Metrology laboratories and builders of chip-making equipment scan optics, samples and wafer chucks past an instrument in a straight line. They need a motion without friction, wear or oil. The product is a motorised linear air bearing stage: its carriage floats on the laboratory's compressed air and is driven by the customer's own servo controller.

The stage is bolted to granite. Sample plates often overhang the carriage on every side. Flexing cables wear out, and customers want to renew them without unbolting the stage. It ships by ordinary carrier, and the carriage must not slide without air on the way.

This is a premium product: precision and life come before price. About 300 are made a year by a precision machine shop that builds motion equipment. It cannot justify moulds or dies, and skilled hand-fitting hours are scarce.

| Need | Target or limit |
|---|---|
| Usable travel | at least 90 mm |
| Size, fittings included | at most 340 × 175 × 70 mm |
| Mass | at most 5 kg |
| Payload | 100 N down; 40 N sideways, 50 mm above the payload face |
| Sinking under 100 N | at most 5 µm |
| Speed; acceleration without payload | 1 m/s; 20 m/s² |
| Continuous thrust | at least 10 N |
| Air supply | clean and dry, 4.5 to 5.2 bar, 4 mm tube |
| Air use | at most 25 standard L/min |
| Runaway at full thrust | no repair needed afterwards |
| Surroundings | indoors, 15 to 25 °C, IP20 |
| Granite | four M5 threads on 200 × 75 mm, screwed from above |
| Payload holes | nine M4, three by three, spanning 100 × 50 mm |
| Controller | 48 V, three-phase, 1.2 A continuous, 3.5 A peak; sine and cosine position signals |
| Plugs on the stage | male D-sub 9W4 and male D-sub 15 |

## Design

### A load that tips as well as presses

The 100 N payload only presses the carriage down. The 40 N side load acts 50 mm above the payload face and tries to lift one edge, so the air must also hold the carriage down.

A flat guide with magnets pulling the carriage onto it would still need side bearings. A rectangular rail with pads above, beside and below needs six bearing faces on the guide, and hand-fitting hours are scarce. A dovetail needs four: two on top and two flanks that centre and pull down together.

I set the flanks at 60° to the horizontal. Each carries an estimated 245 N, which gives 245 × cos 60° = 122 N down and 212 N outward. With 100 N of payload and 12 N of carriage, the top films carry about 357 N on 2 × 22 × 115 = 5,060 mm². That is 0.07 MPa, or 0.7 bar from a 5.2 bar supply.

The side load acts 79 mm above the middle of the flanks. If the top films alone resist it, 59 mm apart, one loses 40 × 79 / 59 = 54 N of the 128 N it carries without payload. It stays loaded.

### Films of 10 µm, fed without pockets

Eight orifices feed the top films and five feed each flank. Each has a 0.25 mm bore and lies flush with its face, so the ring between the bore's edge and the guide restricts the flow. A pocket round the bore would store air and could make the film hammer.

At 10 µm the 18 rings have an area of 18 × π × 0.25 × 0.010 = 0.14 mm². Choked at 6.2 bar absolute, that passes about 10 standard L/min.

Guide and carriage are both 6061-T6, hard anodised. A steel guide 81 mm wide would differ from an aluminium carriage by 11.6 × 10⁻⁶ × 81 × 5 K = 4.7 µm at either end of the temperature range, about half a film.

### Blocks that return to the same place

The carriage is a table with a block hooked under each flank. Each block sits in a groove of the table, and the air pushes it outward against a ground shoulder. The shoulder therefore sets the film, and a refitted block comes back to it. Only the readhead block's land is lapped to suit the measured guide.

Air enters the table's side and runs through drilled galleries. O-rings of 1 mm cord in seats 0.75 mm deep seal the passages into the blocks.

### Thrust through the middle

An iron-cored motor would cog and pull on the films, so I choose a bought ironless coil blade between two rows of magnets. Beside the carriage, about 71 mm off centre, 33 N of peak thrust would yaw it with 2.3 N·m. In a pocket of the guide the blade is only 2.25 mm off centre, which gives 0.07 N·m.

The magnet track is 27 mm wide and 18 mm high and lies on its side. Standing upright on the same pocket floor, it would raise the payload face by 9 mm to 69 mm, almost the whole height limit, and lengthen the tipping lever.

The height divides into two 3 mm yokes, two 3.5 mm magnets and a 5 mm gap. The 4 mm blade keeps 0.5 mm on each side. At an estimated 0.75 T, half a pole puts 0.75 × 8.5 / 3 = 2.1 T into the yoke. The steel is saturated there. That keeps the track low but can cost thrust, so the field has to be worked out with the steel's magnetisation curve before release.

### The length adds up from the travel

I give the carriage ±50 mm, which leaves 5 mm at each end beyond the 90 mm asked. Reaching 1 m/s at 20 m/s² takes 25 mm, so half the travel remains for the scan.

Limit magnets trip 1 mm outside the travel, and rubber bumpers meet the blocks at ±55 mm. The 115 mm table, 110 mm between stops and two 14 mm bumpers make a 253 mm guide. End plates of 25 and 12 mm bring the body to 290 mm. At the far stop the blade ends at 98 mm, inside a track that ends at 100 mm.

### Measuring and wiring a floating carriage

The readhead rides 2.1 mm above a steel tape scale on the base. The scale is 50.5 mm beside the centre and 49 mm below the payload face, so 1 µrad of pitch shows as 0.05 µm of error. That is the price of keeping the scale out of the motor's pocket.

Five screened cables and the air hose are bonded into one flat band 22 mm wide. A jointed chain would rattle and disturb the films. The band rolls on a radius of about 25 mm, against 16 mm for four hose diameters. For the 3.6 mm cables that is only seven diameters, so their flexing life must be confirmed with the maker and tested.

Plug pairs lie under the tray cover and in the cable box, so the band is changed without unbolting the stage. Air films insulate the carriage, so one core earths it.

### Cut from plate, without dies

At 300 a year the structural pieces are milled. The tray is laser cut and bent from 5052, and a red 5052 bracket locks the carriage for shipping.

The guide is separate from the base so that grinding wheels reach its flanks. The base has a raised pad, so only the guide's seat is ground on top. The galleries are straight drillings closed with set screws. Coil, magnets, orifices, readhead, scale, plugs and fittings are bought.

### Building round the blade

The guide is screwed to the base. The magnets are bonded to the open yokes, which a screw jig lets together. The orifices are bonded in and lapped with their faces.

The blade and its bracket go onto the table. The track slides over the blade on plastic shims, and all of it drops into the guide. The track is screwed down with the table pushed to each side, before the end plates block the way. Then come the blocks, scale, readhead, cable box, end plates, tray, band and covers.

### Check against the brief

**Travel** is met: 100 mm against 90. **Size** is met: 305 × 155 × 60 mm, air inlet included, against 340 × 175 × 70. **Mass** is met: 4.2 kg against 5. **Granite, payload, tube and plug interfaces** are met: four M5 holes on 200 × 75 mm, nine M4 threads over 100 × 50 mm, a 4 mm push-in inlet, and male D-sub 9W4 and 15. Nothing stands above the payload face in use; the hood is 0.7 mm below it.

**Payload** is to be tested: the thinnest film under the side load is estimated at 7 µm. **Sinking** is to be tested: the estimate is 2 µm under 100 N. Both tests must include 4.5 bar, where the films are weaker. **Air use** is to be tested: about 10 L/min against 25.

**Continuous thrust** is to be tested, as the magnets' field is an estimate: 1.2 A × 9.4 N/A = 11.3 N. **Acceleration** is to be tested: 3.5 × 9.4 = 33 N on an estimated 1.2 kg gives 27 m/s². With a 10 kg payload it falls to about 3 m/s². **Speed, controller signals, temperature range and IP20** are to be tested.

**Runaway** is missed. Full thrust over 110 mm gives 33 × 0.11 = 3.6 J. The bumpers stop that with an estimated 1.5 kN, which presses the bearing faces onto the guide. The drive must prevent it, as the limits trip only 4 mm before the bumpers. A drive can fail, so before release longer and softer bumpers must be fitted, and the guide lengthened to keep the travel, for which the size limit leaves 35 mm. That allows bumpers 31 mm long. If they yield 18 mm as a spring does, their force still reaches 2 × (3.6 + 33 × 0.018) / 0.018 = 470 N, an estimated 17 mm below the carriage's centre of mass and further below a payload's. The force that the films and faces bear there has to be worked out first, as it sets the bumpers' length and softness. A trial at full thrust, bare and with 10 kg on the carriage, must then leave the faces unharmed. The model still has the 14 mm bumpers and the 253 mm guide.

Other weak spots remain. The shipping bracket's strength against a carrier's shocks has yet to be worked out. With the power off the carriage drifts; the buyer has to be asked whether it needs a brake, which the model lacks. At full continuous thrust about 13 W, an estimate, warms the table; what that does to the films must be calculated. The films lose their damping at an estimated 7 bar, so the supply must be regulated. The granite screws lie under the guide's overhang and need a ball-end key leaning 15°. The carriage is locked over two of them for shipping, so air must be connected and the carriage moved before those two go in. Cost has not been worked out.

design.py (build123d, millimetres) builds the pieces and their assembly, and ends with product, the parts list, where each made piece names the folder of its shop programs. Its other words: bodies: what moves as one, the first standing still; joins: how the copies of a body hold; joints: a tree, each at 0 in the pose drawn; stops: copies that meet at the end of a range; order: each copy with the way it comes from, and how far; show: about six seconds of the product at work; stands: false if it is held, hung or bolted down; mounted: what a wall, door or bench holds; beside: lies by the product; carries: the load of its use; yearly: how many are made in a year; spec: the ratings, loads, sizes and flows of such a product; aside: pushed off its place meanwhile; harnesses: wires and cables with their ends, holds and runs, cut to length. Part 1 of 2:

FILE: design.py
"""Motorised linear air bearing stage, 100 mm travel.

x runs along the travel from its middle, y across from the guide's middle, z up from the base's underside.
Pieces that mate share these y and z; the carriage's pieces count x from the table's middle.
"""
from math import cos, radians, sin, tan

from build123d import *


# Stage
WIDTH, HEIGHT = 155, 60
LIMIT, HARD_STOP, POSE = 50, 55, 8  # from mid-travel
FILM = 0.01  # air gap on each bearing face

# Metric screws
PITCH = {2: 0.4, 2.5: 0.45, 3: 0.5, 4: 0.7, 5: 0.8}
CLEAR = {2: 2.4, 2.5: 2.9, 3: 3.4, 4: 4.5, 5: 5.5}
COUNTERBORE = {2.5: 5.5, 3: 6.5, 5: 10}
CAP_HEAD = {2.5: 4.5, 3: 5.5, 4: 7, 5: 8.5}
SUNK_HEAD = 2.24  # ISO 10642 head, in diameters
THREAD_DEPTH = {2: 6, 2.5: 6, 3: 8, 4: 8, 5: 6}
RUN_OUT = 2  # pitches drilled beyond a blind thread
LOCK_WASHER = {3: (6.2, 3.1, 0.8), 4: (7.6, 4.1, 0.9)}  # DIN 127 B, pressed flat: outside, bore, thickness


def row(count, pitch, middle=0):
    return [middle + pitch * (i - (count - 1) / 2) for i in range(count)]


def grid(us, vs):
    return [(u, v) for u in us for v in vs]


def rect(u0, u1, v0, v1, r=0):
    """An outline is a list of corners (u, v, radius)."""
    (u0, u1), (v0, v1) = sorted((u0, u1)), sorted((v0, v1))
    return [(u0, v0, r), (u1, v0, r), (u1, v1, r), (u0, v1, r)]


def centred(length, width, u=0, v=0, r=0):
    return rect(u - length / 2, u + length / 2, v - width / 2, v + width / 2, r)


OPEN = 8  # how far the outline of an open cut runs past its piece
EDGE = 0.5  # chamfer on edges that show
SEAM = 0.3  # gap between covers

# Base
GUIDE_L, TONGUE = 253, 9
BASE_L, BASE_W = GUIDE_L + 2 * TONGUE - SEAM, 115
LEDGE_Z, BASE_T, PAD_W = 11, 12, 87  # a raised pad carries the guide
SIDE = BASE_W / 2
CABLE_SIDE = SIDE - WIDTH
MOUNT_HOLES, MOUNT_SINK = grid(row(2, 200), row(2, 75)), 5.2  # for ISO 4762 M5, turned by a ball-end key that leans 15 degrees
PLATE_SCREW_X, PLATE_SCREW_YS, PLATE_SINK = (GUIDE_L + TONGUE) / 2, row(3, 11, -41) + row(3, 11, 41), 4
PLATE_SCREWS = grid(row(2, 2 * PLATE_SCREW_X), PLATE_SCREW_YS)

# Guide
GUIDE_W, GUIDE_TOP = 81, 44
GUIDE_LAND, FLANK = 3, 60  # upright edge and angle of the dovetail
POCKET_L, POCKET_W, POCKET_R, POCKET_Z = 233, 36, 6, 26
RELIEF_W, RELIEF = 37, 1.5
GUIDE_SCREWS, GUIDE_SEAT = grid(row(4, 60), row(2, 24)), POCKET_Z - 5.5
RESTRAINT_HOLE, RESTRAINT_Z = (5 - GUIDE_L / 2, 0), GUIDE_TOP - RELIEF  # M4 for the shipping restraint

# End plates
FRONT_T, REAR_T, PLATE_R, LIFT = 25, 12, 12, 0.5  # only the base touches the granite
FRONT_X = -GUIDE_L / 2 - FRONT_T
BUMPER_D, BUMPERS, BUMPER_FLOOR = 12, grid(row(2, 90), [25.5]), 4
PANEL_T, WEB_T = 1.5, 9  # wall at the plugs, and in front of the wire channel
MOTOR_PLUG = dict(z=28, flange=53.04, posts=47.04, shell=38.96)  # D-sub shell B, 9W4
ENCODER_PLUG = dict(z=11, flange=39.14, posts=33.32, shell=25.25)  # D-sub shell A, 15 pins
PLUG_X = FRONT_X + PANEL_T
FLANGE_H, FLANGE_T, SHELL_H, SHELL_L, SHELL_T, SHELL_TAPER = 12.55, 1, 8.36, 5.9, 0.4, 10
INSERT_T, CUP_L, NUT_L, PIN_D, POWER_PIN_D = 4, 3, 4, 1, 3.6
POWER_PINS = dict(zip(("A1", "A2", "A3", "A4"), grid((15.7, 8.85, -8.85, -15.7), [0])))
MOTOR_PINS = grid(row(3, -2.77), [1.42]) + grid(row(2, -2.77), [-1.42])
ENCODER_PINS = grid(row(8, -2.74), [1.42]) + grid(row(7, -2.74), [-1.42])
JACK_POSTS = [(y, plug["z"]) for plug in (MOTOR_PLUG, ENCODER_PLUG) for y in row(2, plug["posts"])]
POST_D, POST_PITCH, POST_AF, POST_H, POST_STUD, POST_HOLE = 2.84, 0.635, 4.75, 5, 6, 3.1  # 4-40 UNC
INLET, INLET_L, INLET_D, PORT_L, AIR_D = (-85, 12), 15.1, 8.5, 4, 2.5  # M5 port, push-in for 4 mm tube
COLLAR_D, COLLAR_L = 6, 5
EARTH, WASHER_T = (-65, 11), 0.8
PLUG_ROOMS = [centred(56, 15, v=MOTOR_PLUG["z"], r=3.5), rect(-21.5, 21.5, 3, MOTOR_PLUG["z"], 3.5)]
WIRE_ROOMS = [rect(-80, -10, 2, LEDGE_Z, 3.5), rect(-80, -62, 2, 16, 3.5)]

# Tray and its cover
TRAY_T, TRAY_TOP, TRAY_R = 1.5, 19, 2
TRAY_Z = LIFT + TRAY_T
TRAY_SCREW_Z, TRAY_HOLE = 14, 3.6
TRAY_SCREWS = grid(row(2, 2 * PLATE_SCREW_X), [TRAY_SCREW_Z])
TRAY_LIP, LIP_SCREWS = 10.5, grid(row(3, 100, 10), [6.5])  # the inner flange is screwed to the base with a ball-end key
LOOP_Y = (CABLE_SIDE - SIDE) / 2
COVER_END, COVER_W, COVER_Z, COVER_WALL, COVER_ROOF, COVER_CHAMFER = 4, 36, TRAY_Z + 1, 1.5, 2, 1.5
STANDOFF_D, STANDOFF_L, STANDOFFS = 4.2, 16, grid((-62.5, -12.5), row(2, 27, LOOP_Y))
COVER_TOP = LIFT + STANDOFF_L + COVER_ROOF
CLAMP_L = 8  # ribs that clamp the loop

# Table and side blocks
TABLE = 115
HALF = TABLE / 2
TABLE_Z = GUIDE_TOP + FILM
BUMPER_L = GUIDE_L / 2 - HALF - HARD_STOP
PAYLOAD_HOLES = grid(row(3, 50), row(3, 25))  # M4 x 0.7-6H
BLOCK_SCREW_XS, BLOCK_SCREW_YS, TABLE_SEAT, BLOCK_THREAD = row(4, 31), (45, 53), HEIGHT - 7, 10
BLOCK_SCREWS = [(x, side * y) for side in (1, -1) for y in BLOCK_SCREW_YS for x in BLOCK_SCREW_XS]
STRIP_W, STRIP_T, STRIP_YS, STRIP_SCREW_XS = 12, 2, row(2, 69), row(3, 50)
STRIP_SCREWS = grid(STRIP_SCREW_XS, STRIP_YS)
STRIP_Z = HEIGHT - STRIP_T - 0.2  # the strips lie under the payload face
BLOCK_Z, TOE_Z = 14, 21  # the flank films end at TOE_Z, so that the air has a short lever to spread the carriage
# Each block sits in a groove of the table, and the air presses its land out against the groove's ground shoulder.
# The readhead block's land is lapped to suit the measured guide, which sets the films
BLOCK_TOP, SHOULDER_Y, LAND_CHAMFER = GUIDE_TOP + 1, 56, 0.3

# Shipping restraint: a Z from the guide's hole to the nearest payload thread, with the carriage at its front limit
RESTRAINT_W, RESTRAINT_T, RESTRAINT_WEB = 30, 2, -LIMIT - HALF - 5
RESTRAINT_SCREWS = [(*RESTRAINT_HOLE, RESTRAINT_Z + RESTRAINT_T), (PAYLOAD_HOLES[0][0] - LIMIT, 0, HEIGHT + RESTRAINT_T)]
RESTRAINT_XS = (SEAM - GUIDE_L / 2, RESTRAINT_SCREWS[1][0] + 7)

# Air passages: 18 orifices pass 10 l/min and make the carriage about 50 N/um stiff
GALLERY_Y, GALLERY_Z, GALLERY_L, PLUG_DEPTH = 29.5, 49, 104, 5  # the plugs go in with thread sealant
TOP_ORIFICES, FLANK_ORIFICE_XS = grid(row(4, 28), row(2, 2 * GALLERY_Y)), row(5, 22)
# The orifices are bonded in proud, stopped with wax, and lapped with their face, flush within 0.002: a pocket makes the films hammer
ORIFICE_D, ORIFICE_L, ORIFICE_BORE, ORIFICE_PROUD = 3, 2.5, 0.25, 0.1
SEAT_D, SEAT_DEPTH = 3.1, ORIFICE_L - ORIFICE_PROUD  # as reamed: hard anodising closes the seats to 3.06, which leaves 0.06 for the glue
FEED_X, FEED_D, RISER_Y = FLANK_ORIFICE_XS[1], 2.8, 47
GALLERIES, RISERS = grid(row(2, 2 * GALLERY_Y), [GALLERY_Z]), grid([FEED_X], (RISER_Y, -RISER_Y))
CROSS_L = HALF + RISER_Y + 2
FLANK_Z, FLANK_GALLERY = (TOE_Z + GUIDE_TOP - GUIDE_LAND) / 2, 6
ORING_BORE, ORING_CORD, ORING_SEAT_D, ORING_SEAT = 3, 1, 5.2, 0.75
BARB_AF, BARB_HEX, BARB_L, HOSE_D = 7, 3, 5, 4

# Motor
TRACK_L, TRACK_H, TRACK_BACK, TRACK_FRONT, YOKE_T, YOKE_BACK = 200, 18, 17.5, -9.5, 3, 5
TRACK_TOP, MOTOR_Z = POCKET_Z + TRACK_H, POCKET_Z + TRACK_H / 2
SPINE_Y = TRACK_BACK - YOKE_BACK / 2
TRACK_SCREWS, TRACK_SEAT = grid(row(5, 40), [SPINE_Y]), TRACK_TOP - 2.5
POLE, MAGNET = 20, (17, 18, 3.5)  # poles alternate along each row, and north faces south across the gap
MAGNET_XS, MAGNET_STOP = row(10, POLE), TRACK_FRONT + MAGNET[1]
RIB_H, RIB_L, MAGNET_PLAY = 0.8, 11, 0.2  # each magnet lies between two ribs and against a step
YOKE_SCREWS, YOKE_SEAT = grid(row(6, 36), [SPINE_Y]), POCKET_Z + 3  # they hold the two halves against the magnets' 700 N
DIMPLES, DIMPLE_D, DIMPLE_DEPTH = grid(row(20, POLE / 2), [10]) + grid(row(9, POLE), (4.5, -6.5)), 3, 0.5
COIL_X, COIL_Y = 2, -2.25  # middle of the coil unit, a flat blade between the magnets
BLADE_L, BLADE_W, BLADE_T, BOND = 82, 27.5, 4, 0.05
BLADE_Z = MOTOR_Z - BLADE_T / 2
BRACKET_YS, BRACKET_Z, BRACKET_TOP = (-17.5, -10.5), MOTOR_Z - 5, BLOCK_TOP  # its back lies against the wall of the table's relief
COIL_SCREWS = grid(row(4, 20, COIL_X), [-15])
LEAD_X, LEAD_Y, LEAD_Z, LEAD_D, LEAD_WELL = -35.5, -13.7, 53.5, 4.5, 7  # way of the motor leads
WELL_TOP, BUSH_BORE, BUSH_L = 56, 3.7, 8

# Encoder
SCALE_Y, SCALE_L, SCALE_W, SCALE_T = -50.5, 190, 6, 0.2
END_CLAMP, END_CLAMP_X = (30, 13, 1.8), 82
LIMIT_MAGNET, LIMIT_MARGIN = (10, 3, 1.8), 1  # the limits trip just outside the rated travel
READHEAD, RIDE = (35, 13.5, 10), 2.1
READHEAD_Z = LEDGE_Z + SCALE_T + RIDE + READHEAD[2] / 2
READHEAD_SEAT, READHEAD_SCREWS, READHEAD_SINK = SCALE_Y + READHEAD[1] / 2, grid(row(2, 18), [READHEAD_Z]), 2.5
READHEAD_ROOM = rect(-19, 19, BLOCK_Z - OPEN, 25, 3.5)
GROOVE_X, GROOVE_Y, GROOVE_W = -53.5, -52, 5  # the readhead's lead lies in the block's side and rises into the cable box
GROOVE_XS = row(2, GROOVE_W, GROOVE_X)
CABLE_GROOVES = [rect(GROOVE_XS[0], 0, BLOCK_Z - OPEN, 22, 2.2), rect(GROOVE_XS[0], GROOVE_X + 10, BLOCK_Z, 28, 2.2), rect(*GROOVE_XS, BLOCK_Z, BLOCK_TOP + OPEN)]

# Cable box and hood
HOOD_Y, HOOD_T, HOOD_R, HOOD_REAR_R, SKIRT_T = CABLE_SIDE + 1, 3, 6, 1.5, 2.5
HOOD_TOP = HEIGHT - 0.7  # under the payload face by more than the box can tilt on its screws
BOX_END, BOX_TOP, BOX_FLOOR, BOX_WALL = 3, HOOD_TOP - HOOD_T, GUIDE_TOP + 1.5, 5.5
HOOD_SCREWS = grid((-48.5, -0.5), (-HALF - 3, HOOD_Y + 3))
ROOM_XS, ROOM_YS = (3 - HALF, BOX_END - CLAMP_L), (HOOD_Y + BOX_WALL, -HALF - BOX_WALL)
BOSS_X, BOSS_Y, BOSS_Z, CARRIAGE_EARTH, RING_T = -44, -82, 48.5, (-48.5, -86.5), 0.8  # earth point of the floating carriage
BOX_SCREWS, BOX_HOLE = grid((-42, -11), [GALLERY_Z]), 3.2  # ISO 273 fine
BARB_NOTCH = rect(FEED_X - 5.5, FEED_X + 5.5, -HALF - 10, OPEN - HALF, 3.5)
HEAD_NOTCH = rect(*GROOVE_XS, -HALF - 12, OPEN - HALF, 2.2)
LEAD_NOTCH, LEAD_NOTCH_Z = centred(6, 2 * OPEN, LEAD_X, -HALF - BOX_WALL / 2, 2.5), LEAD_Z - 3

# Cable loop: the hose and five screened cables, bonded into one flat band that a notched rib grips at each end
CABLE_D, CLAMP_GAP = 3.6, 3.4
BAND_W = HOSE_D + 5 * CABLE_D
FIXED_CLAMP_X, MOVING_CLAMP_X = COVER_END - CLAMP_L / 2, POSE + BOX_END - CLAMP_L / 2

# Outlines
BASE_PLAN, PAD_PLAN = centred(BASE_L, BASE_W), centred(GUIDE_L - 1, PAD_W)
GUIDE_RELIEF, TABLE_RELIEF = centred(GUIDE_L + 2 * OPEN, RELIEF_W), rect(*row(2, TABLE + 2 * OPEN), BRACKET_YS[0], RELIEF_W / 2)
TABLE_PLAN, STRIP_PLAN = centred(TABLE, TABLE), centred(TABLE - 2 * EDGE, STRIP_W)
STRIP_SLOTS = [centred(TABLE + 2 * OPEN, STRIP_W + SEAM, v=y) for y in STRIP_YS]
POCKET_PLAN = centred(POCKET_L, POCKET_W, r=POCKET_R)
PLATE_FACE = [(CABLE_SIDE, LIFT, 0), (SIDE, LIFT, 0), (SIDE, GUIDE_TOP, PLATE_R), (CABLE_SIDE, GUIDE_TOP, PLATE_R)]
REBATE_STEP = -SIDE - TRAY_T - 1
REBATE_EDGE = [(SIDE + OPEN, LEDGE_Z, 0), (REBATE_STEP, LEDGE_Z, TRAY_R), (REBATE_STEP, TRAY_Z, TRAY_R),
               (CABLE_SIDE + TRAY_T, TRAY_Z, TRAY_R), (CABLE_SIDE + TRAY_T, TRAY_TOP + TRAY_R, TRAY_R),
               (CABLE_SIDE - OPEN, TRAY_TOP + TRAY_R, 0)]  # base and tray are let into the end plates
COVER_PLAN = rect(SEAM - GUIDE_L / 2, COVER_END, *row(2, COVER_W, LOOP_Y))
COVER_ROOM = rect(-GUIDE_L / 2 - OPEN, COVER_END - CLAMP_L, *row(2, COVER_W - 2 * COVER_WALL, LOOP_Y), 5.5)
COVER_NOTCH = centred(8, OPEN, LIP_SCREWS[0][0], LOOP_Y + COVER_W / 2)  # over a screw head
BOX_PLAN = [(-HALF, HOOD_Y, HOOD_R), (BOX_END, HOOD_Y, 0), (BOX_END, -HALF, 0), (-HALF, -HALF, 0)]
BOX_ROOMS = [(rect(ROOM_XS[0], BOSS_X + OPEN, *ROOM_YS, 3.5), BOSS_Z), (rect(BOSS_X, ROOM_XS[1], HOOD_Y + 2, ROOM_YS[1], 3.5), BOX_FLOOR),
             (rect(ROOM_XS[0], BOSS_X + OPEN, BOSS_Y, ROOM_YS[1], 3.5), BOX_FLOOR)]
HOOD_PLAN = [(-HALF, HOOD_Y, HOOD_R), (HALF, HOOD_Y, HOOD_REAR_R), (HALF, -HALF - SEAM, 0), (-HALF, -HALF - SEAM, 0)]
SKIRT_PLAN = rect(BOX_END + SEAM, HALF, HOOD_Y, HOOD_Y + SKIRT_T)
YOKE_PLAN = rect(*row(2, TRACK_L), TRACK_FRONT, TRACK_BACK)
YOKE_STEP = rect(*row(2, TRACK_L + 2 * OPEN), TRACK_FRONT - 1, TRACK_BACK - YOKE_BACK)
YOKE_GROOVE = rect(*row(2, TRACK_L + 2 * OPEN), TRACK_FRONT + RIB_L, MAGNET_STOP)
MAGNET_SEATS = [rect(*row(2, MAGNET[0] + MAGNET_PLAY, x), TRACK_FRONT - OPEN, MAGNET_STOP - 1) for x in MAGNET_XS]
BRACKET_PLAN = rect(*row(2, BLADE_L, COIL_X), *BRACKET_YS)
BRACKET_SLOT, BRACKET_SLOT_Y = centred(BLADE_L + 2 * OPEN, BLADE_T + 2 * BOND, COIL_X, MOTOR_Z), COIL_Y - BLADE_W / 2


def flank_y(z, off=0):
    """Half the dovetail's width at height z, on a plane that stands `off` its flank."""
    return GUIDE_W / 2 - (GUIDE_TOP - GUIDE_LAND - z) / tan(radians(FLANK)) + off / sin(radians(FLANK))


def in_block(side, x, depth):
    """The point `depth` behind the middle line of a block's bearing face."""
    off = FILM + depth
    return Vector(x, side * (flank_y(FLANK_Z) + off * sin(radians(FLANK))), FLANK_Z - off * cos(radians(FLANK)))


def on_flank(side, x, depth=0):
    """There, with z pointing out of the block."""
    return Pos(in_block(side, x, depth)) * Rot(side * FLANK, 0, 0)


BLOCK_TOE = flank_y(TOE_Z, FILM)
FEED_DEPTH = (RISER_Y - flank_y(FLANK_Z)) / sin(radians(FLANK))  # where an orifice's bore meets the riser
RISER_L = BLOCK_TOP - in_block(1, 0, FEED_DEPTH).Z


def clamp_notch(end):
    """Outline of the notch for the band, in a rib that ends at x = end."""
    return centred(CLAMP_L + OPEN, BAND_W + 0.4, end - CLAMP_L / 2, LOOP_Y)


def block_groove(side, stock=0):
    return rect(*row(2, TABLE + 2 * OPEN), side * (GUIDE_W / 2 + 1), side * (SHOULDER_Y - stock))


def head_notch(x):
    """Outline of the notch for a screw head in a yoke's spine."""
    return rect(*row(2, COUNTERBORE[2.5], x), TRACK_BACK - YOKE_BACK, TRACK_BACK + OPEN, 2.5)


def d_shape(plug, grow, v=0):
    """Outline of a D-sub shell's inside, grown all round."""
    half, h, r = plug["shell"] / 2 + grow, SHELL_H / 2 + grow, 2.6 + grow
    lean = tan(radians(SHELL_TAPER))
    top, bottom = half + r * lean, half - (2 * h - r) * lean
    return [(-bottom, v - h, r), (bottom, v - h, r), (top, v + h, r), (-top, v + h, r)]


# Features. Outlines and hole places are (x, y) seen along z, (y, z) along x, and (x, z) along y.
FACING = {"+Z": (0, 0, 0), "-Z": (180, 0, 0), "+X": (0, 90, 0), "-X": (0, -90, 0), "-Y": (90, 0, 0)}
UP, DOWN = (Align.CENTER, Align.CENTER, Align.MIN), (Align.CENTER, Align.CENTER, Align.MAX)


def point(axis, level, u, v):
    return {"X": (level, u, v), "Y": (u, level, v), "Z": (u, v, level)}[axis[-1]]


def on(face, level, places):
    """Places on a face, with z pointing out of it."""
    return [Location(point(face, level, u, v), FACING[face]) for u, v in places]


def pad(outline, axis, start, end, mode=Mode.ADD):
    """Sketches an outline and extrudes it between two levels."""
    plane = {"X": Plane.YZ.offset(start), "Y": Plane.XZ.offset(-start), "Z": Plane.XY.offset(start)}[axis]
    with BuildSketch(plane, mode=Mode.PRIVATE) as sketch:
        Polygon(*[corner[:2] for corner in outline], align=None)
        for u, v, r in outline:
            if r:
                fillet(sketch.vertices().sort_by_distance((u, v, 0))[0], r)
    extrude(sketch.sketch, end - start, dir=point(axis, 1, 0, 0), mode=mode)


def cut(outline, axis, start, end):
    pad(outline, axis, start, end, Mode.SUBTRACT)


def drill(places, d, depth):
    with Locations(*places):
        Cylinder(d / 2, depth, align=DOWN, mode=Mode.SUBTRACT)


def twist_drill(places, d, depth):
    drill(places, d, depth)
    with Locations(*[place * Pos(0, 0, -depth) for place in places]):
        Cone(0, d / 2, 0.3 * d, align=DOWN, mode=Mode.SUBTRACT)


def tap(places, d, depth=None):
    depth = depth or THREAD_DEPTH[d]
    drill(places, d, depth)
    drill(places, d - PITCH[d], depth + RUN_OUT * PITCH[d])


def counterbore(places, d, sink, depth):
    drill(places, COUNTERBORE[d], sink)
    drill(places, CLEAR[d], depth)


def countersink(places, d):
    with Locations(*places):
        Cone(0, SUNK_HEAD * d / 2, SUNK_HEAD * d / 2, align=DOWN, mode=Mode.SUBTRACT)


# Fixed pieces
def make_base():
    with BuildPart() as base:
        pad(BASE_PLAN, "Z", 0, LEDGE_Z)
        pad(PAD_PLAN, "Z", LEDGE_Z, BASE_T)
        counterbore(on("+Z", BASE_T, MOUNT_HOLES), 5, MOUNT_SINK, BASE_T)
        counterbore(on("-Z", 0, PLATE_SCREWS), 3, PLATE_SINK, BASE_T)
        tap(on("+Z", BASE_T, GUIDE_SCREWS), 5, BASE_T)
        tap(on("-Y", -SIDE, LIP_SCREWS), 2.5)
    return base.part


def make_guide():
    edge = [(flank_y(BASE_T), BASE_T, 0), (GUIDE_W / 2, GUIDE_TOP - GUIDE_LAND, 0), (GUIDE_W / 2, GUIDE_TOP, 0)]
    with BuildPart() as guide:
        pad(edge + [(-y, z, r) for y, z, r in reversed(edge)], "X", *row(2, GUIDE_L))
        cut(GUIDE_RELIEF, "Z", GUIDE_TOP - RELIEF, GUIDE_TOP)
        cut(POCKET_PLAN, "Z", POCKET_Z, GUIDE_TOP)
        counterbore(on("+Z", POCKET_Z, GUIDE_SCREWS), 5, POCKET_Z - GUIDE_SEAT, POCKET_Z - BASE_T)
        tap(on("+Z", POCKET_Z, TRACK_SCREWS), 2.5)
        tap(on("+Z", RESTRAINT_Z, [RESTRAINT_HOLE]), 4)
    return guide.part


def plate_blank(end, thickness):
    """What both end plates have; end is -1 at the plugs and +1 at the far end."""
    inner = end * GUIDE_L / 2
    with BuildPart() as plate:
        pad(PLATE_FACE, "X", inner, inner + end * thickness)
        chamfer(plate.faces().sort_by(Axis.X, reverse=end > 0)[0].edges(), EDGE)
        cut(REBATE_EDGE + [(CABLE_SIDE - OPEN, -OPEN, 0), (SIDE + OPEN, -OPEN, 0)], "X", inner, inner + end * TONGUE)
        tap(on("-Z", LEDGE_Z, grid([end * PLATE_SCREW_X], PLATE_SCREW_YS)), 3)
        tap(on("-X" if end > 0 else "+X", inner, BUMPERS), 3)
        tap(on("-Y", CABLE_SIDE + TRAY_T, [(end * PLATE_SCREW_X, TRAY_SCREW_Z)]), 2.5)
    return plate.part


def make_end_plate():
    return plate_blank(1, REAR_T)


def make_connector_plate():
    with BuildPart() as plate:
        add(plate_blank(-1, FRONT_T))
        for room in PLUG_ROOMS:
            cut(room, "X", PLUG_X, -GUIDE_L / 2)
        for room in WIRE_ROOMS:
            cut(room, "X", FRONT_X + WEB_T, -GUIDE_L / 2)
        for plug in (MOTOR_PLUG, ENCODER_PLUG):
            cut(d_shape(plug, 2 * SHELL_T, plug["z"]), "X", FRONT_X, PLUG_X)
        drill(on("-X", FRONT_X, JACK_POSTS), POST_HOLE, PANEL_T)
        tap(on("-X", FRONT_X, [EARTH]), 4, WEB_T)
        drill(on("-X", FRONT_X, [INLET]), 5 - PITCH[5], FRONT_T)
        tap(on("-X", FRONT_X, [INLET]) + on("+X", -GUIDE_L / 2, [INLET]), 5)
    return plate.part


def make_tray():
    section = [(-SIDE, LIFT, 2 * TRAY_T), (-SIDE, TRAY_LIP, 0), (-SIDE - TRAY_T, TRAY_LIP, 0), (-SIDE - TRAY_T, TRAY_Z, TRAY_T),
               (CABLE_SIDE + TRAY_T, TRAY_Z, TRAY_T), (CABLE_SIDE + TRAY_T, TRAY_TOP, 0), (CABLE_SIDE, TRAY_TOP, 0), (CABLE_SIDE, LIFT, 2 * TRAY_T)]
    screws = on("-Y", CABLE_SIDE, TRAY_SCREWS)
    with BuildPart() as tray:
        pad(section, "X", *row(2, BASE_L))
        fillet(tray.edges().filter_by(Axis.Y).group_by(Axis.Z)[-1], TRAY_R)
        drill(on("+Z", TRAY_Z, STANDOFFS), STANDOFF_D, TRAY_T)
        drill(on("-Y", -SIDE - TRAY_T, LIP_SCREWS), CLEAR[2.5], TRAY_T)
        drill(screws, TRAY_HOLE, TRAY_T)
        countersink(screws, 2.5)
    return tray.part


def make_tray_cover():
    with BuildPart() as cover:
        pad(COVER_PLAN, "Z", COVER_Z, COVER_TOP)
        chamfer(cover.edges().filter_by(Axis.X).group_by(Axis.Z)[-1], COVER_CHAMFER)
        cut(COVER_ROOM, "Z", COVER_Z, COVER_TOP - COVER_ROOF)
        cut(clamp_notch(COVER_END), "Z", COVER_Z, TRAY_Z + CLAMP_GAP)
        cut(COVER_NOTCH, "Z", COVER_Z, TRAY_LIP)
        drill(on("+Z", COVER_TOP, STANDOFFS), CLEAR[3], COVER_ROOF)
    return cover.part


def yoke_half(way, screws, seat):
    """An open L, below (way -1) or above (+1) the coil, with notches for the heads of these screws."""
    outside = MOTOR_Z + way * TRACK_H / 2
    bed = outside - way * YOKE_T
    with BuildPart() as yoke:
        pad(YOKE_PLAN, "Z", outside, MOTOR_Z)
        cut(YOKE_STEP, "Z", bed - way * RIB_H, MOTOR_Z)
        for outline in (YOKE_GROOVE, *MAGNET_SEATS):
            cut(outline, "Z", bed, MOTOR_Z)
        for x, y in screws:
            cut(head_notch(x), "Z", seat, outside)
        drill(on("+Z", TRACK_TOP, TRACK_SCREWS), CLEAR[2.5], TRACK_H)
    return yoke.part


def make_track_yoke():
    with BuildPart() as yoke:
        add(yoke_half(-1, YOKE_SCREWS, YOKE_SEAT))
        drill(on("+Z", MOTOR_Z, YOKE_SCREWS), CLEAR[2.5], TRACK_H / 2)
    return yoke.part


def make_upper_yoke():
    with BuildPart() as yoke:
        add(yoke_half(1, TRACK_SCREWS, TRACK_SEAT))
        tap(on("-Z", MOTOR_Z, YOKE_SCREWS), 2.5)
        drill(on("+Z", TRACK_TOP, DIMPLES), DIMPLE_D, DIMPLE_DEPTH)
    return yoke.part


def make_shipping_restraint():
    (toe, tip), web, foot, t = RESTRAINT_XS, RESTRAINT_WEB, RESTRAINT_Z, RESTRAINT_T
    section = [(toe, foot, 0), (web + t, foot, 2 * t), (web + t, HEIGHT, t), (tip, HEIGHT, 0),
               (tip, HEIGHT + t, 0), (web, HEIGHT + t, 2 * t), (web, foot + t, t), (toe, foot + t, 0)]
    with BuildPart() as restraint:
        pad(section, "Y", *row(2, RESTRAINT_W))
        drill([Pos(place) for place in RESTRAINT_SCREWS], CLEAR[4], t)
        ends = restraint.edges().filter_by(Axis.Z).group_by(Axis.X)
        fillet(ends[0] + ends[-1], t)
    return restraint.part


# Moving pieces
def make_table():
    mouths = on("+X", HALF, GALLERIES)
    port = on("-Y", -HALF, [(FEED_X, GALLERY_Z)])
    with BuildPart() as table:
        pad(TABLE_PLAN, "Z", TABLE_Z, HEIGHT)
        chamfer(table.faces().sort_by(Axis.Z)[-1].edges(), EDGE)
        cut(TABLE_RELIEF, "Z", TABLE_Z, BRACKET_TOP)
        for side in (1, -1):
            cut(block_groove(side), "Z", TABLE_Z, BLOCK_TOP)
        for slot in STRIP_SLOTS:
            cut(slot, "Z", STRIP_Z, HEIGHT)
        tap(on("+Z", HEIGHT, PAYLOAD_HOLES), 4)
        tap(on("+Z", STRIP_Z, STRIP_SCREWS), 2)
        counterbore(on("+Z", HEIGHT, BLOCK_SCREWS), 3, HEIGHT - TABLE_SEAT, HEIGHT - GUIDE_TOP)
        counterbore(on("+Z", HEIGHT, COIL_SCREWS), 2.5, HEIGHT - TABLE_SEAT, HEIGHT - GUIDE_TOP)
        tap(on("-Y", -HALF, BOX_SCREWS), 3)
        # Air: port, cross gallery, long galleries, and the ways down to orifices and blocks
        tap(port, 5)
        drill(port, AIR_D, CROSS_L)
        drill(mouths, AIR_D, GALLERY_L)
        tap(mouths, 3, PLUG_DEPTH)
        drill(on("-Z", TABLE_Z, TOP_ORIFICES + RISERS), FEED_D, GALLERY_Z - TABLE_Z)
        drill(on("-Z", TABLE_Z, TOP_ORIFICES), SEAT_D, SEAT_DEPTH)
        # Motor leads
        drill(on("-Z", TABLE_Z, [(LEAD_X, LEAD_Y)]), LEAD_WELL, WELL_TOP - TABLE_Z)
        drill(on("-Y", -HALF, [(LEAD_X, LEAD_Z)]), LEAD_D, HALF + LEAD_Y)
    return table.part


def block_blank(side):
    """A bearing block that hooks under the flank on the +y (side 1) or -y side."""
    section = [(BLOCK_TOE, BLOCK_Z), (HALF, BLOCK_Z), (HALF, GUIDE_TOP - SEAM), (SHOULDER_Y, GUIDE_TOP - SEAM), (SHOULDER_Y, BLOCK_TOP - LAND_CHAMFER),
               (SHOULDER_Y - LAND_CHAMFER, BLOCK_TOP), (flank_y(BLOCK_TOP, FILM), BLOCK_TOP), (BLOCK_TOE, TOE_Z)]
    seats = [on_flank(side, x) for x in FLANK_ORIFICE_XS]
    mouth = [Location(in_block(side, HALF, FLANK_GALLERY), FACING["+X"])]
    riser = on("+Z", BLOCK_TOP, [(FEED_X, side * RISER_Y)])
    with BuildPart() as block:
        pad([(side * y, z, 0) for y, z in section], "X", -HALF, HALF)
        tap(on("+Z", BLOCK_TOP, [(x, y) for x, y in BLOCK_SCREWS if y * side > 0]), 3, BLOCK_THREAD)
        drill(mouth, AIR_D, GALLERY_L)
        tap(mouth, 3, PLUG_DEPTH)
        drill(seats, SEAT_D, SEAT_DEPTH)
        drill(seats, FEED_D, FLANK_GALLERY)
        twist_drill([on_flank(side, FEED_X)], FEED_D, FEED_DEPTH + 1)
        twist_drill(riser, AIR_D, RISER_L)
        drill(riser, ORING_SEAT_D, ORING_SEAT)
    return block.part


def make_side_block():
    return block_blank(1)


def make_readhead_block():
    with BuildPart() as block:
        add(block_blank(-1))
        cut(READHEAD_ROOM, "Y", -HALF, READHEAD_SEAT)
        for groove in CABLE_GROOVES:
            cut(groove, "Y", -HALF, GROOVE_Y)
        tap(on("-Y", READHEAD_SEAT, READHEAD_SCREWS), 2.5)
    return block.part


def make_strip():
    screws = on("+Z", STRIP_T, grid(STRIP_SCREW_XS, [0]))
    with BuildPart() as strip:
        pad(STRIP_PLAN, "Z", 0, STRIP_T)
        drill(screws, CLEAR[2], STRIP_T)
        countersink(screws, 2)
    return strip.part


def make_cable_box():
    with BuildPart() as box:
        pad(BOX_PLAN, "Z", GUIDE_TOP, BOX_TOP)
        for room, floor in BOX_ROOMS:
            cut(room, "Z", floor, BOX_TOP)
        for notch in (BARB_NOTCH, HEAD_NOTCH):
            cut(notch, "Z", GUIDE_TOP, BOX_TOP)
        cut(LEAD_NOTCH, "Z", LEAD_NOTCH_Z, BOX_TOP)
        cut(clamp_notch(BOX_END), "Z", BOX_TOP - CLAMP_GAP, BOX_TOP)
        tap(on("+Z", BOX_TOP, HOOD_SCREWS), 2)
        tap(on("+Z", BOSS_Z, [CARRIAGE_EARTH]), 3, BOSS_Z - GUIDE_TOP)
        drill(on("-Y", -HALF - BOX_WALL, BOX_SCREWS), BOX_HOLE, BOX_WALL)
    return box.part


def make_hood():
    with BuildPart() as hood:
        pad(SKIRT_PLAN, "Z", GUIDE_TOP, BOX_TOP)
        fillet(hood.edges().filter_by(Axis.Z).sort_by_distance((HALF, HOOD_Y, BOX_TOP))[0], HOOD_REAR_R)
        pad(HOOD_PLAN, "Z", BOX_TOP, HOOD_TOP)
        chamfer(hood.faces().sort_by(Axis.Z)[-1].edges().sort_by(Axis.Y)[:-1], EDGE)
        drill(on("+Z", HOOD_TOP, HOOD_SCREWS), CLEAR[2], HOOD_T)
        countersink(on("+Z", HOOD_TOP, HOOD_SCREWS), 2)
    return hood.part


def make_coil_bracket():
    with BuildPart() as bracket:
        pad(BRACKET_PLAN, "Z", BRACKET_Z, BRACKET_TOP)
        cut(BRACKET_SLOT, "Y", BRACKET_SLOT_Y, BRACKET_YS[1])
        tap(on("+Z", BRACKET_TOP, COIL_SCREWS), 2.5)
        drill(on("+Z", BRACKET_TOP, [(LEAD_X, LEAD_Y)]), LEAD_D, BRACKET_TOP - MOTOR_Z)
    return bracket.part


# Bought parts
def hexagon(across_flats, start, end, mode=Mode.ADD):
    with BuildSketch(Plane.XY.offset(start), mode=Mode.PRIVATE) as sketch:
        RegularPolygon(across_flats / 2, 6, major_radius=False, rotation=30)
    extrude(sketch.sketch, end - start, mode=mode)


def make_cap_screw(d, length):
    with BuildPart() as screw:
        Cylinder(CAP_HEAD[d] / 2, d, align=UP)
        chamfer(screw.edges().sort_by(Axis.Z)[-1], d / 10)
        Cylinder(d / 2, length, align=DOWN)
        hexagon({2.5: 2, 3: 2.5, 4: 3, 5: 4}[d], 0.45 * d, d, Mode.SUBTRACT)
    return screw.part


def make_sunk_screw(d, length):
    with BuildPart() as screw:
        Cone(d / 2, SUNK_HEAD * d / 2, (SUNK_HEAD - 1) * d / 2, align=DOWN)
        Cylinder(d / 2, length, align=DOWN)
        hexagon({2: 1.3, 2.5: 1.5}[d], -d / 2, 0, Mode.SUBTRACT)
    return screw.part


def make_button_screw(d, length):
    with BuildPart() as screw:
        Cylinder(0.95 * d, 0.55 * d, align=UP)
        fillet(screw.edges().sort_by(Axis.Z)[-1], 0.45 * d)
        Cylinder(d / 2, length, align=DOWN)
        hexagon({3: 2, 4: 2.5}[d], 0.2 * d, d, Mode.SUBTRACT)
    return screw.part


def make_gallery_plug():
    with BuildPart() as plug:
        Cylinder(1.5, 4, align=DOWN)
        hexagon(1.5, -1.5, 0, Mode.SUBTRACT)
    return plug.part


def make_ring(outside, bore, height):
    with BuildPart() as ring:
        Cylinder(outside / 2, height, align=UP)
        Hole(bore / 2)
    return ring.part


def make_o_ring():
    with BuildPart() as ring:
        Torus((ORING_BORE + ORING_CORD) / 2, ORING_CORD / 2)
    return ring.part


def make_lock_washer(d):
    outside, bore, thickness = LOCK_WASHER[d]
    with BuildPart() as washer:
        add(make_ring(outside, bore, thickness))
        cut(centred(outside / 2, 0.3, outside / 2), "Z", 0, thickness)
    return washer.part


def make_bar(length, width, height):
    with BuildPart() as bar:
        Box(length, width, height, align=UP)
    return bar.part


def make_bumper():
    with BuildPart() as bumper:
        Cylinder(BUMPER_D / 2, BUMPER_L, align=UP)
        with Locations((0, 0, BUMPER_L)):
            CounterBoreHole(CLEAR[3] / 2, 3.5, BUMPER_L - BUMPER_FLOOR)
    return bumper.part


def make_end_clamp():
    length, width, height = END_CLAMP
    with BuildPart() as clamp:
        pad(centred(length, width, r=1.5), "Z", 0, height)
        cut(centred(length, SCALE_W + 0.2), "Z", 0, SCALE_T)
        for y in row(2, 7):
            cut(centred(length - 4, 1.5, v=y), "Z", height - 0.8, height)
    return clamp.part


def make_readhead():
    with BuildPart() as head:
        Box(*READHEAD)
        chamfer(head.edges().filter_by(Axis.Y), 1)
        counterbore(on("-Y", -READHEAD[1] / 2, [(x, 0) for x, z in READHEAD_SCREWS]), 2.5, READHEAD_SINK, READHEAD[1])
    return head.part


def make_inlet():
    with BuildPart() as inlet:
        Cylinder(2.5, PORT_L, align=DOWN)
        Cylinder(3.5, 1.5, align=UP)
        hexagon(8, 1.5, 8.5)
        with Locations((0, 0, 8.5)):
            Cylinder(INLET_D / 2, INLET_L - 10.5, align=UP)
        Hole(AIR_D / 2)
        drill([Pos(0, 0, INLET_L)], HOSE_D + 0.1, 13)  # takes 4 mm tube
        drill([Pos(0, 0, INLET_L)], COLLAR_D, COLLAR_L)
    return inlet.part


def make_inlet_collar():
    with BuildPart() as collar:
        Cylinder(INLET_D / 2, 1.5, align=DOWN)
        Cylinder(COLLAR_D / 2, COLLAR_L, align=DOWN)
        Hole(HOSE_D / 2 + 0.05)
    return collar.part


def make_barb():
    with BuildPart() as barb:
        Cylinder(2.5, PORT_L, align=DOWN)
        hexagon(BARB_AF, 0, BARB_HEX)
        with Locations((0, 0, BARB_HEX)):
            Cone(1.6, 1.3, BARB_L, align=UP)
        Hole(0.9)
    return barb.part


def make_plug_shell(plug):
    """The flange's front is at x = 0, and the shell points to -x."""
    posts = on("-X", 0, grid(row(2, plug["posts"]), [0]))
    with BuildPart() as shell:
        pad(centred(plug["flange"], FLANGE_H, r=1), "X", 0, FLANGE_T)
        pad(d_shape(plug, SHELL_T), "X", -SHELL_L, INSERT_T)
        cut(d_shape(plug, 0), "X", -SHELL_L, INSERT_T)
        with Locations(*posts):
            Cylinder(2.5, NUT_L, align=DOWN)
        drill(posts, POST_D, NUT_L)
    return shell.part


def make_plug_insert(plug, pins, cavities=()):
    with BuildPart() as insert:
        pad(d_shape(plug, 0), "X", 0, INSERT_T)
        drill(on("-X", 0, pins), PIN_D, INSERT_T)
        if cavities:
            drill(on("-X", 0, cavities), POWER_PIN_D, INSERT_T)
    return insert.part


def make_pin(d):
    with BuildPart() as pin:
        Cylinder(d / 2, SHELL_L - 0.6, align=UP)
        chamfer(pin.edges().sort_by(Axis.Z)[-1], d / 4)
        Cylinder(d / 2, INSERT_T + CUP_L, align=DOWN)
    return pin.part


def make_jack_post():
    with BuildPart() as post:
        hexagon(POST_AF, 0, POST_H)
        Cylinder(POST_D / 2, POST_STUD, align=DOWN)
        drill([Pos(0, 0, POST_H)], POST_D, POST_H - 1)
    return post.part


def copies(piece, places, frame=Pos()):
    return [frame * place * piece for place in places]

if __name__ == "__main__":
    ride = Pos(POSE, 0, 0)
    magnet_places = grid(MAGNET_XS, [TRACK_FRONT + MAGNET[1] / 2])
    orifice_places = on("-Z", TABLE_Z + SEAT_DEPTH, TOP_ORIFICES) + [on_flank(side, x, SEAT_DEPTH) for side in (1, -1) for x in FLANK_ORIFICE_XS]
    plug_places = on("+X", HALF - 0.2, GALLERIES) + [Location(in_block(side, HALF - 0.2, FLANK_GALLERY), FACING["+X"]) for side in (1, -1)]
    bumper_places = on("+X", -GUIDE_L / 2, BUMPERS) + on("-X", GUIDE_L / 2, BUMPERS)
    laid_by = Pos(POSE, SIDE + 8, 0)
    motor_plug, encoder_plug = Pos(PLUG_X, 0, MOTOR_PLUG["z"]), Pos(PLUG_X, 0, ENCODER_PLUG["z"])
    assembly = Compound(children=[
        make_base(),  # Base-1
        make_guide(),  # Guide-1
        make_connector_plate(),  # Connector plate-1
        make_end_plate(),  # End plate-1
        make_tray(),  # Tray-1
        make_tray_cover(),  # Tray cover-1
        make_track_yoke(),  # Track yoke-1
        make_upper_yoke(),  # Upper yoke-1
        ride * make_table(),  # Table-1
        ride * make_side_block(),  # Side block-1
        ride * make_readhead_block(),  # Readhead block-1
        ride * make_cable_box(),  # Cable box-1
        ride * make_hood(),  # Hood-1
        ride * make_coil_bracket(),  # Coil bracket-1
        ride * Pos(COIL_X, COIL_Y, BLADE_Z) * make_bar(BLADE_L, BLADE_W, BLADE_T),  # Motor coil-1
        *copies(make_ring(LEAD_D - BOND, BUSH_BORE, BUSH_L), on("-Z", BRACKET_TOP, [(LEAD_X, LEAD_Y)]), ride),  # Lead bush
        *copies(make_strip(), on("+Z", STRIP_Z, grid([0], STRIP_YS)), ride),  # Strip
        *copies(make_bar(*MAGNET), on("+Z", POCKET_Z + YOKE_T, magnet_places) + on("-Z", TRACK_TOP - YOKE_T, magnet_places)),  # Magnet
        *copies(make_ring(ORIFICE_D, ORIFICE_BORE, SEAT_DEPTH), orifice_places, ride),  # Orifice
        *copies(make_gallery_plug(), plug_places, ride),  # Gallery plug
        *copies(make_o_ring(), on("+Z", BLOCK_TOP - ORING_SEAT / 2, RISERS), ride),  # O-ring
        Pos(0, SCALE_Y, LEDGE_Z) * make_bar(SCALE_L, SCALE_W, SCALE_T),  # Scale-1
        *copies(make_end_clamp(), on("+Z", LEDGE_Z, grid(row(2, 2 * END_CLAMP_X), [SCALE_Y]))),  # Scale end clamp
        *copies(make_bar(*LIMIT_MAGNET), on("+Z", LEDGE_Z, grid(row(2, 2 * (LIMIT + LIMIT_MARGIN) + LIMIT_MAGNET[0]), [2 - SIDE]))),  # Limit magnet
        ride * Pos(0, SCALE_Y, READHEAD_Z) * make_readhead(),  # Readhead-1
        *copies(make_bumper(), bumper_places),  # Bumper
        motor_plug * make_plug_shell(MOTOR_PLUG),  # Motor plug shell-1
        motor_plug * make_plug_insert(MOTOR_PLUG, MOTOR_PINS, POWER_PINS.values()),  # Motor plug insert-1
        *copies(make_pin(POWER_PIN_D), on("-X", 0, POWER_PINS.values()), motor_plug),  # Motor power pin
        *copies(make_pin(PIN_D), on("-X", 0, MOTOR_PINS), motor_plug),  # Motor signal pin
        encoder_plug * make_plug_shell(ENCODER_PLUG),  # Encoder plug shell-1
        encoder_plug * make_plug_insert(ENCODER_PLUG, ENCODER_PINS),  # Encoder plug insert-1
        *copies(make_pin(PIN_D), on("-X", 0, ENCODER_PINS), encoder_plug),  # Encoder pin
        *copies(make_jack_post(), on("-X", FRONT_X, JACK_POSTS)),  # Jack post
        *copies(make_inlet(), on("-X", FRONT_X, [INLET])),  # Air inlet
        *copies(make_inlet_collar(), on("-X", FRONT_X - INLET_L, [INLET])),  # Air inlet collar
        *copies(make_barb(), on("+X", -GUIDE_L / 2, [INLET]) + on("-Y", -HALF, [(POSE + FEED_X, GALLERY_Z)])),  # Hose barb
        *copies(make_ring(9, 4.3, WASHER_T), on("-X", FRONT_X, [EARTH])),  # Earth washer
        *copies(make_lock_washer(4), on("-X", FRONT_X - WASHER_T, [EARTH])),  # Earth lock washer
        *copies(make_button_screw(4, 8), on("-X", FRONT_X - WASHER_T - LOCK_WASHER[4][2], [EARTH])),  # Earth screw
        *copies(make_lock_washer(3), on("+Z", BOSS_Z + RING_T, [CARRIAGE_EARTH]), ride),  # Carriage lock washer
        *copies(make_button_screw(3, 6), on("+Z", BOSS_Z + RING_T + LOCK_WASHER[3][2], [CARRIAGE_EARTH]), ride),  # Carriage earth screw
        *copies(make_ring(STANDOFF_D, 3, STANDOFF_L), on("+Z", LIFT, STANDOFFS)),  # Standoff
        *copies(make_button_screw(3, 8), on("+Z", COVER_TOP, STANDOFFS)),  # Cover screw
        *copies(make_sunk_screw(2.5, 6), on("-Y", CABLE_SIDE, TRAY_SCREWS)),  # Tray screw
        *copies(make_cap_screw(2.5, 6), on("-Y", -SIDE - TRAY_T, LIP_SCREWS)),  # Tray flange screw
        *copies(make_cap_screw(5, 16), on("+Z", GUIDE_SEAT, GUIDE_SCREWS)),  # Guide screw
        *copies(make_cap_screw(3, 12), on("-Z", PLATE_SINK, PLATE_SCREWS)),  # Plate screw
        *copies(make_cap_screw(3, 10), [place * Pos(0, 0, BUMPER_FLOOR) for place in bumper_places]),  # Bumper screw
        *copies(make_cap_screw(2.5, 20), on("+Z", TRACK_SEAT, TRACK_SCREWS)),  # Track screw
        *copies(make_cap_screw(2.5, 10), on("-Z", YOKE_SEAT, YOKE_SCREWS)),  # Yoke screw
        *copies(make_cap_screw(3, 16), on("+Z", TABLE_SEAT, BLOCK_SCREWS), ride),  # Block screw
        *copies(make_cap_screw(2.5, 12), on("+Z", TABLE_SEAT, COIL_SCREWS), ride),  # Bracket screw
        *copies(make_cap_screw(2.5, 16), on("-Y", READHEAD_SEAT - READHEAD[1] + READHEAD_SINK, READHEAD_SCREWS), ride),  # Readhead screw
        *copies(make_cap_screw(3, 10), on("-Y", -HALF - BOX_WALL, BOX_SCREWS), ride),  # Box screw
        *copies(make_sunk_screw(2, 6), on("+Z", STRIP_Z + STRIP_T, STRIP_SCREWS), ride),  # Strip screw
        *copies(make_sunk_screw(2, 8), on("+Z", HOOD_TOP, HOOD_SCREWS), ride),  # Hood screw
        laid_by * Rot(90, 0, 0) * Pos(-RESTRAINT_WEB, RESTRAINT_W / 2, -HEIGHT) * make_shipping_restraint(),  # Shipping restraint-1
        *copies(make_cap_screw(4, 8), on("-Z", 4, grid(row(2, 10, 32), [2])), laid_by),  # Restraint screw
    ])


def named(piece, last, first=1):
    return [f"{piece}-{i}" for i in range(first, last + 1)]


def made(name, finish, material="aluminium 6061-T6"):
    return {name: {"folder": name.lower().replace(" ", "_"), "material": material, "finish": finish}}


def bought(name, material, finish, grams, *threads):
    return {"bought": name, "material": material, "finish": finish, "grams": grams, **({"threads": threads} if threads else {})}


def stainless(name):
    return {"bought": name, "material": "stainless steel 304", "finish": "stainless steel"}


def stud(d, pitch, length):
    return {"male": True, "d": d, "pitch": pitch, "from": [0, 0, 0], "to": [0, 0, -length]}


def plug_nuts(plug):
    return [{"male": False, "d": POST_D, "pitch": POST_PITCH, "from": [0, y, 0], "to": [NUT_L, y, 0]} for y in row(2, plug["posts"])]


def put(names, way, travel=40):
    return {"put": [names] if isinstance(names, str) else names, "from": way, "travel": travel}


ABOVE, BELOW, FRONT, REAR, BESIDE, BEHIND = [0, 0, 1], [0, 0, -1], [-1, 0, 0], [1, 0, 0], [0, -1, 0], [0, 1, 0]
BLACK = "black anodised"
MOTOR_DSUB, ENCODER_DSUB = "D-sub 9W4 male panel connector, solder cups, 4-40 nuts", "D-sub 15 male panel connector, solder cups, 4-40 nuts"
PUSH_IN = "miniature push-in pneumatic fitting M5, 4 mm tube, 10 bar"
MOVING = {"Table": 1, "Side block": 1, "Readhead block": 1, "Cable box": 1, "Hood": 1, "Coil bracket": 1, "Motor coil": 1,
          "Strip": 2, "Orifice": 18, "Gallery plug": 4, "O-ring": 2, "Readhead": 1, "Block screw": 16, "Bracket screw": 4,
          "Readhead screw": 2, "Box screw": 2, "Strip screw": 6, "Hood screw": 4, "Carriage earth screw": 1, "Carriage lock washer": 1, "Lead bush": 1}
BARE_TABLE = ["Table-1", "Motor coil-1", "Coil bracket-1", "Lead bush-1", *named("Orifice", 8), *named("Gallery plug", 2), *named("Bracket screw", 4)]


def block_steps(block, side, n):
    out = in_block(side, 0, 0) - in_block(side, 0, 1)
    return [{"put": [block]}, put(named("Orifice", 8 + 5 * n, 4 + 5 * n), list(out), 10), put(f"Gallery plug-{2 + n}", REAR), put(f"O-ring-{n}", ABOVE)]


# Wiring: the loop plugs in under the tray cover and in the cable box, so it is changed with the stage bolted down
CUP_X, TAPE_X = PLUG_X + INSERT_T + CUP_L, -112
LOOP_L, BEND_X, LOW_LEG, HIGH_LEG = 192, 61, TRAY_Z + CLAMP_GAP / 2, BOX_TOP - CLAMP_GAP / 2
LOOP_R = (HIGH_LEG - LOW_LEG) / 2
LOOP_BEND = [[BEND_X + LOOP_R * sin(radians(a)), LOOP_Y, LOW_LEG + LOOP_R * (1 - cos(radians(a)))] for a in (30, 90, 150)]
# "nets": net, D-sub contact, colour and amps, in the order of the inline plug's pins; "screens": the pin of each cable's screen;
# "tray" and "box": where the plug pairs lie, and the way of their rows.
# The outside drive limits the current to 1.2 A, 3.5 A at peak, and cuts out on the coil's thermistor.
MOTOR = {"name": "Motor", "plug": "DF11 2x4", "wire": "AWG26 PTFE", "screens": (7, 7),
         "tray": ([-88, -68, 4.6], BESIDE), "box": ([POSE - 29, -72, 51], ABOVE),
         "nets": [("U", "A1", "red", 1.2), ("V", "A2", "white", 1.2), ("W", "A3", "black", 1.2), ("PE", "A4", "green-yellow", 0),
                  ("PTC1", 1, "blue", 0.01), ("PTC2", 2, "grey", 0.01)]}
ENCODER = {"name": "Encoder", "plug": "DF11 2x7", "wire": "AWG30 PTFE", "screens": (13, 13, 14),
           "tray": ([-88, -83, 4.6], BESIDE), "box": ([POSE - 32, -85, 52], BESIDE),
           "nets": [("+5V", 4, "brown", 0.2), ("0V", 12, "white", 0.2), ("SENSE+", 5, "orange", 0.01), ("SENSE-", 13, "black", 0.01),
                    ("LIMIT+", 7, "pink", 0.01), ("LIMIT-", 8, "white-black", 0.01), ("INDEX+", 3, "violet", 0.01), ("INDEX-", 11, "grey", 0.01),
                    ("SIN+", 10, "yellow", 0.01), ("SIN-", 2, "green", 0.01), ("COS+", 9, "red", 0.01), ("COS-", 1, "blue", 0.01)]}


def inline(circuit, place, out, **more):
    """One half of a plug pair, in the tray or in the cable box."""
    at, across = circuit[place]
    return {"on": {"tray": "Tray-1", "box": "Cable box-1"}[place], "by": circuit["plug"], "at": at, "out": out, "row": across, "after": "Tray screw-2", **more}


def drains(circuit, end, net="SCREEN"):
    return [[net, f"pair.{pin}", end, f"{circuit['wire']} black"] for pin in sorted(set(circuit["screens"]))]


def tail(circuit, plug, contacts, fork, runs):
    """From a D-sub's cups, in a copper braid, to the plug pair in the tray; the braid's drain is soldered to the shell."""
    name, z = circuit["name"], plug["z"]
    cups = {str(contact): [CUP_X, contacts[contact][0], z + contacts[contact][1]] for _, contact, _, _ in circuit["nets"]}
    pair = inline(circuit, "tray", FRONT, mates=f"Loop.{name} in")
    return {"name": f"{name} tail", "after": f"{name} plug insert-1", "runs": runs,
            "ends": {"cups": {"on": f"{name} plug insert-1", "by": "solder", "at": [CUP_X, 0, z], "out": REAR, "pins": cups},
                     "shell": {"on": f"{name} plug shell-1", "by": "solder", "at": [PLUG_X + INSERT_T, -8, z - SHELL_H / 2 - SHELL_T], "out": REAR},
                     "pair": pair},
            "holds": {"fork": {"at": fork, "along": BESIDE},
                      "tape": {"by": "tape", "on": "Tray-1", "at": [TAPE_X, pair["at"][1], TRAY_Z + 2], "along": REAR, "after": pair["after"]}},
            "wires": [[net, f"cups.{contact}", f"pair.{pin}", f"{circuit['wire']} {colour}", amps]
                      for pin, (net, contact, colour, amps) in enumerate(circuit["nets"], 1)] + drains(circuit, "shell.1")}


def leads(circuit):
    """From the plug pair in the cable box to the coil or readhead, and to the carriage's earth point."""
    return [[net, f"pair.{pin}", "earth.1" if net == "PE" else f"unit.{pin}", f"{circuit['wire']} {colour}", amps]
            for pin, (net, _, colour, amps) in enumerate(circuit["nets"], 1)]


def loop_cables(circuit):
    """Up to four twisted cores share a screen and a white jacket."""
    cores = [[net, str(pin), str(pin), colour, amps] for pin, (net, _, colour, amps) in enumerate(circuit["nets"], 1)]
    return [{"kind": "4x0.14 screened white high-flex cable", "d": CABLE_D, "from": f"{circuit['name']} in", "to": f"{circuit['name']} out",
             "cores": cores[4 * i:4 * i + 4] + [["SCREEN", str(pin), str(pin), "bare", 0]]} for i, pin in enumerate(circuit["screens"])]


harnesses = [
    {"name": "Coil leads", "after": "Bracket screw-1",
     "ends": {"unit": {"on": "Motor coil-1", "by": "lead", "at": [POSE + LEAD_X, LEAD_Y, MOTOR_Z + BLADE_T / 2], "out": ABOVE,
                       "pins": {str(pin): [x, y, MOTOR_Z + BLADE_T / 2] for pin, (x, y) in zip((1, 2, 3, 5, 6), grid(row(2, 1, POSE + LEAD_X), row(3, 1, LEAD_Y)))}},
              "pair": inline(MOTOR, "box", FRONT, mates="Loop.Motor out", fitted_in_place=True, after="Tray screw-2"),
              "earth": {"on": "Cable box-1", "by": "ring M3", "at": [POSE + CARRIAGE_EARTH[0], CARRIAGE_EARTH[1], BOSS_Z], "out": BEHIND, "row": ABOVE, "after": "Box screw-1"}},
     "runs": [{"via": ["pair", 80, [POSE + LEAD_X, -62, LEAD_Z], [POSE + LEAD_X, -20, LEAD_Z], "unit"], "cover": "sleeve"},
              ["pair", 19, "earth"]],
     "wires": leads(MOTOR) + drains(MOTOR, "earth.1", "SCREEN>PE")},
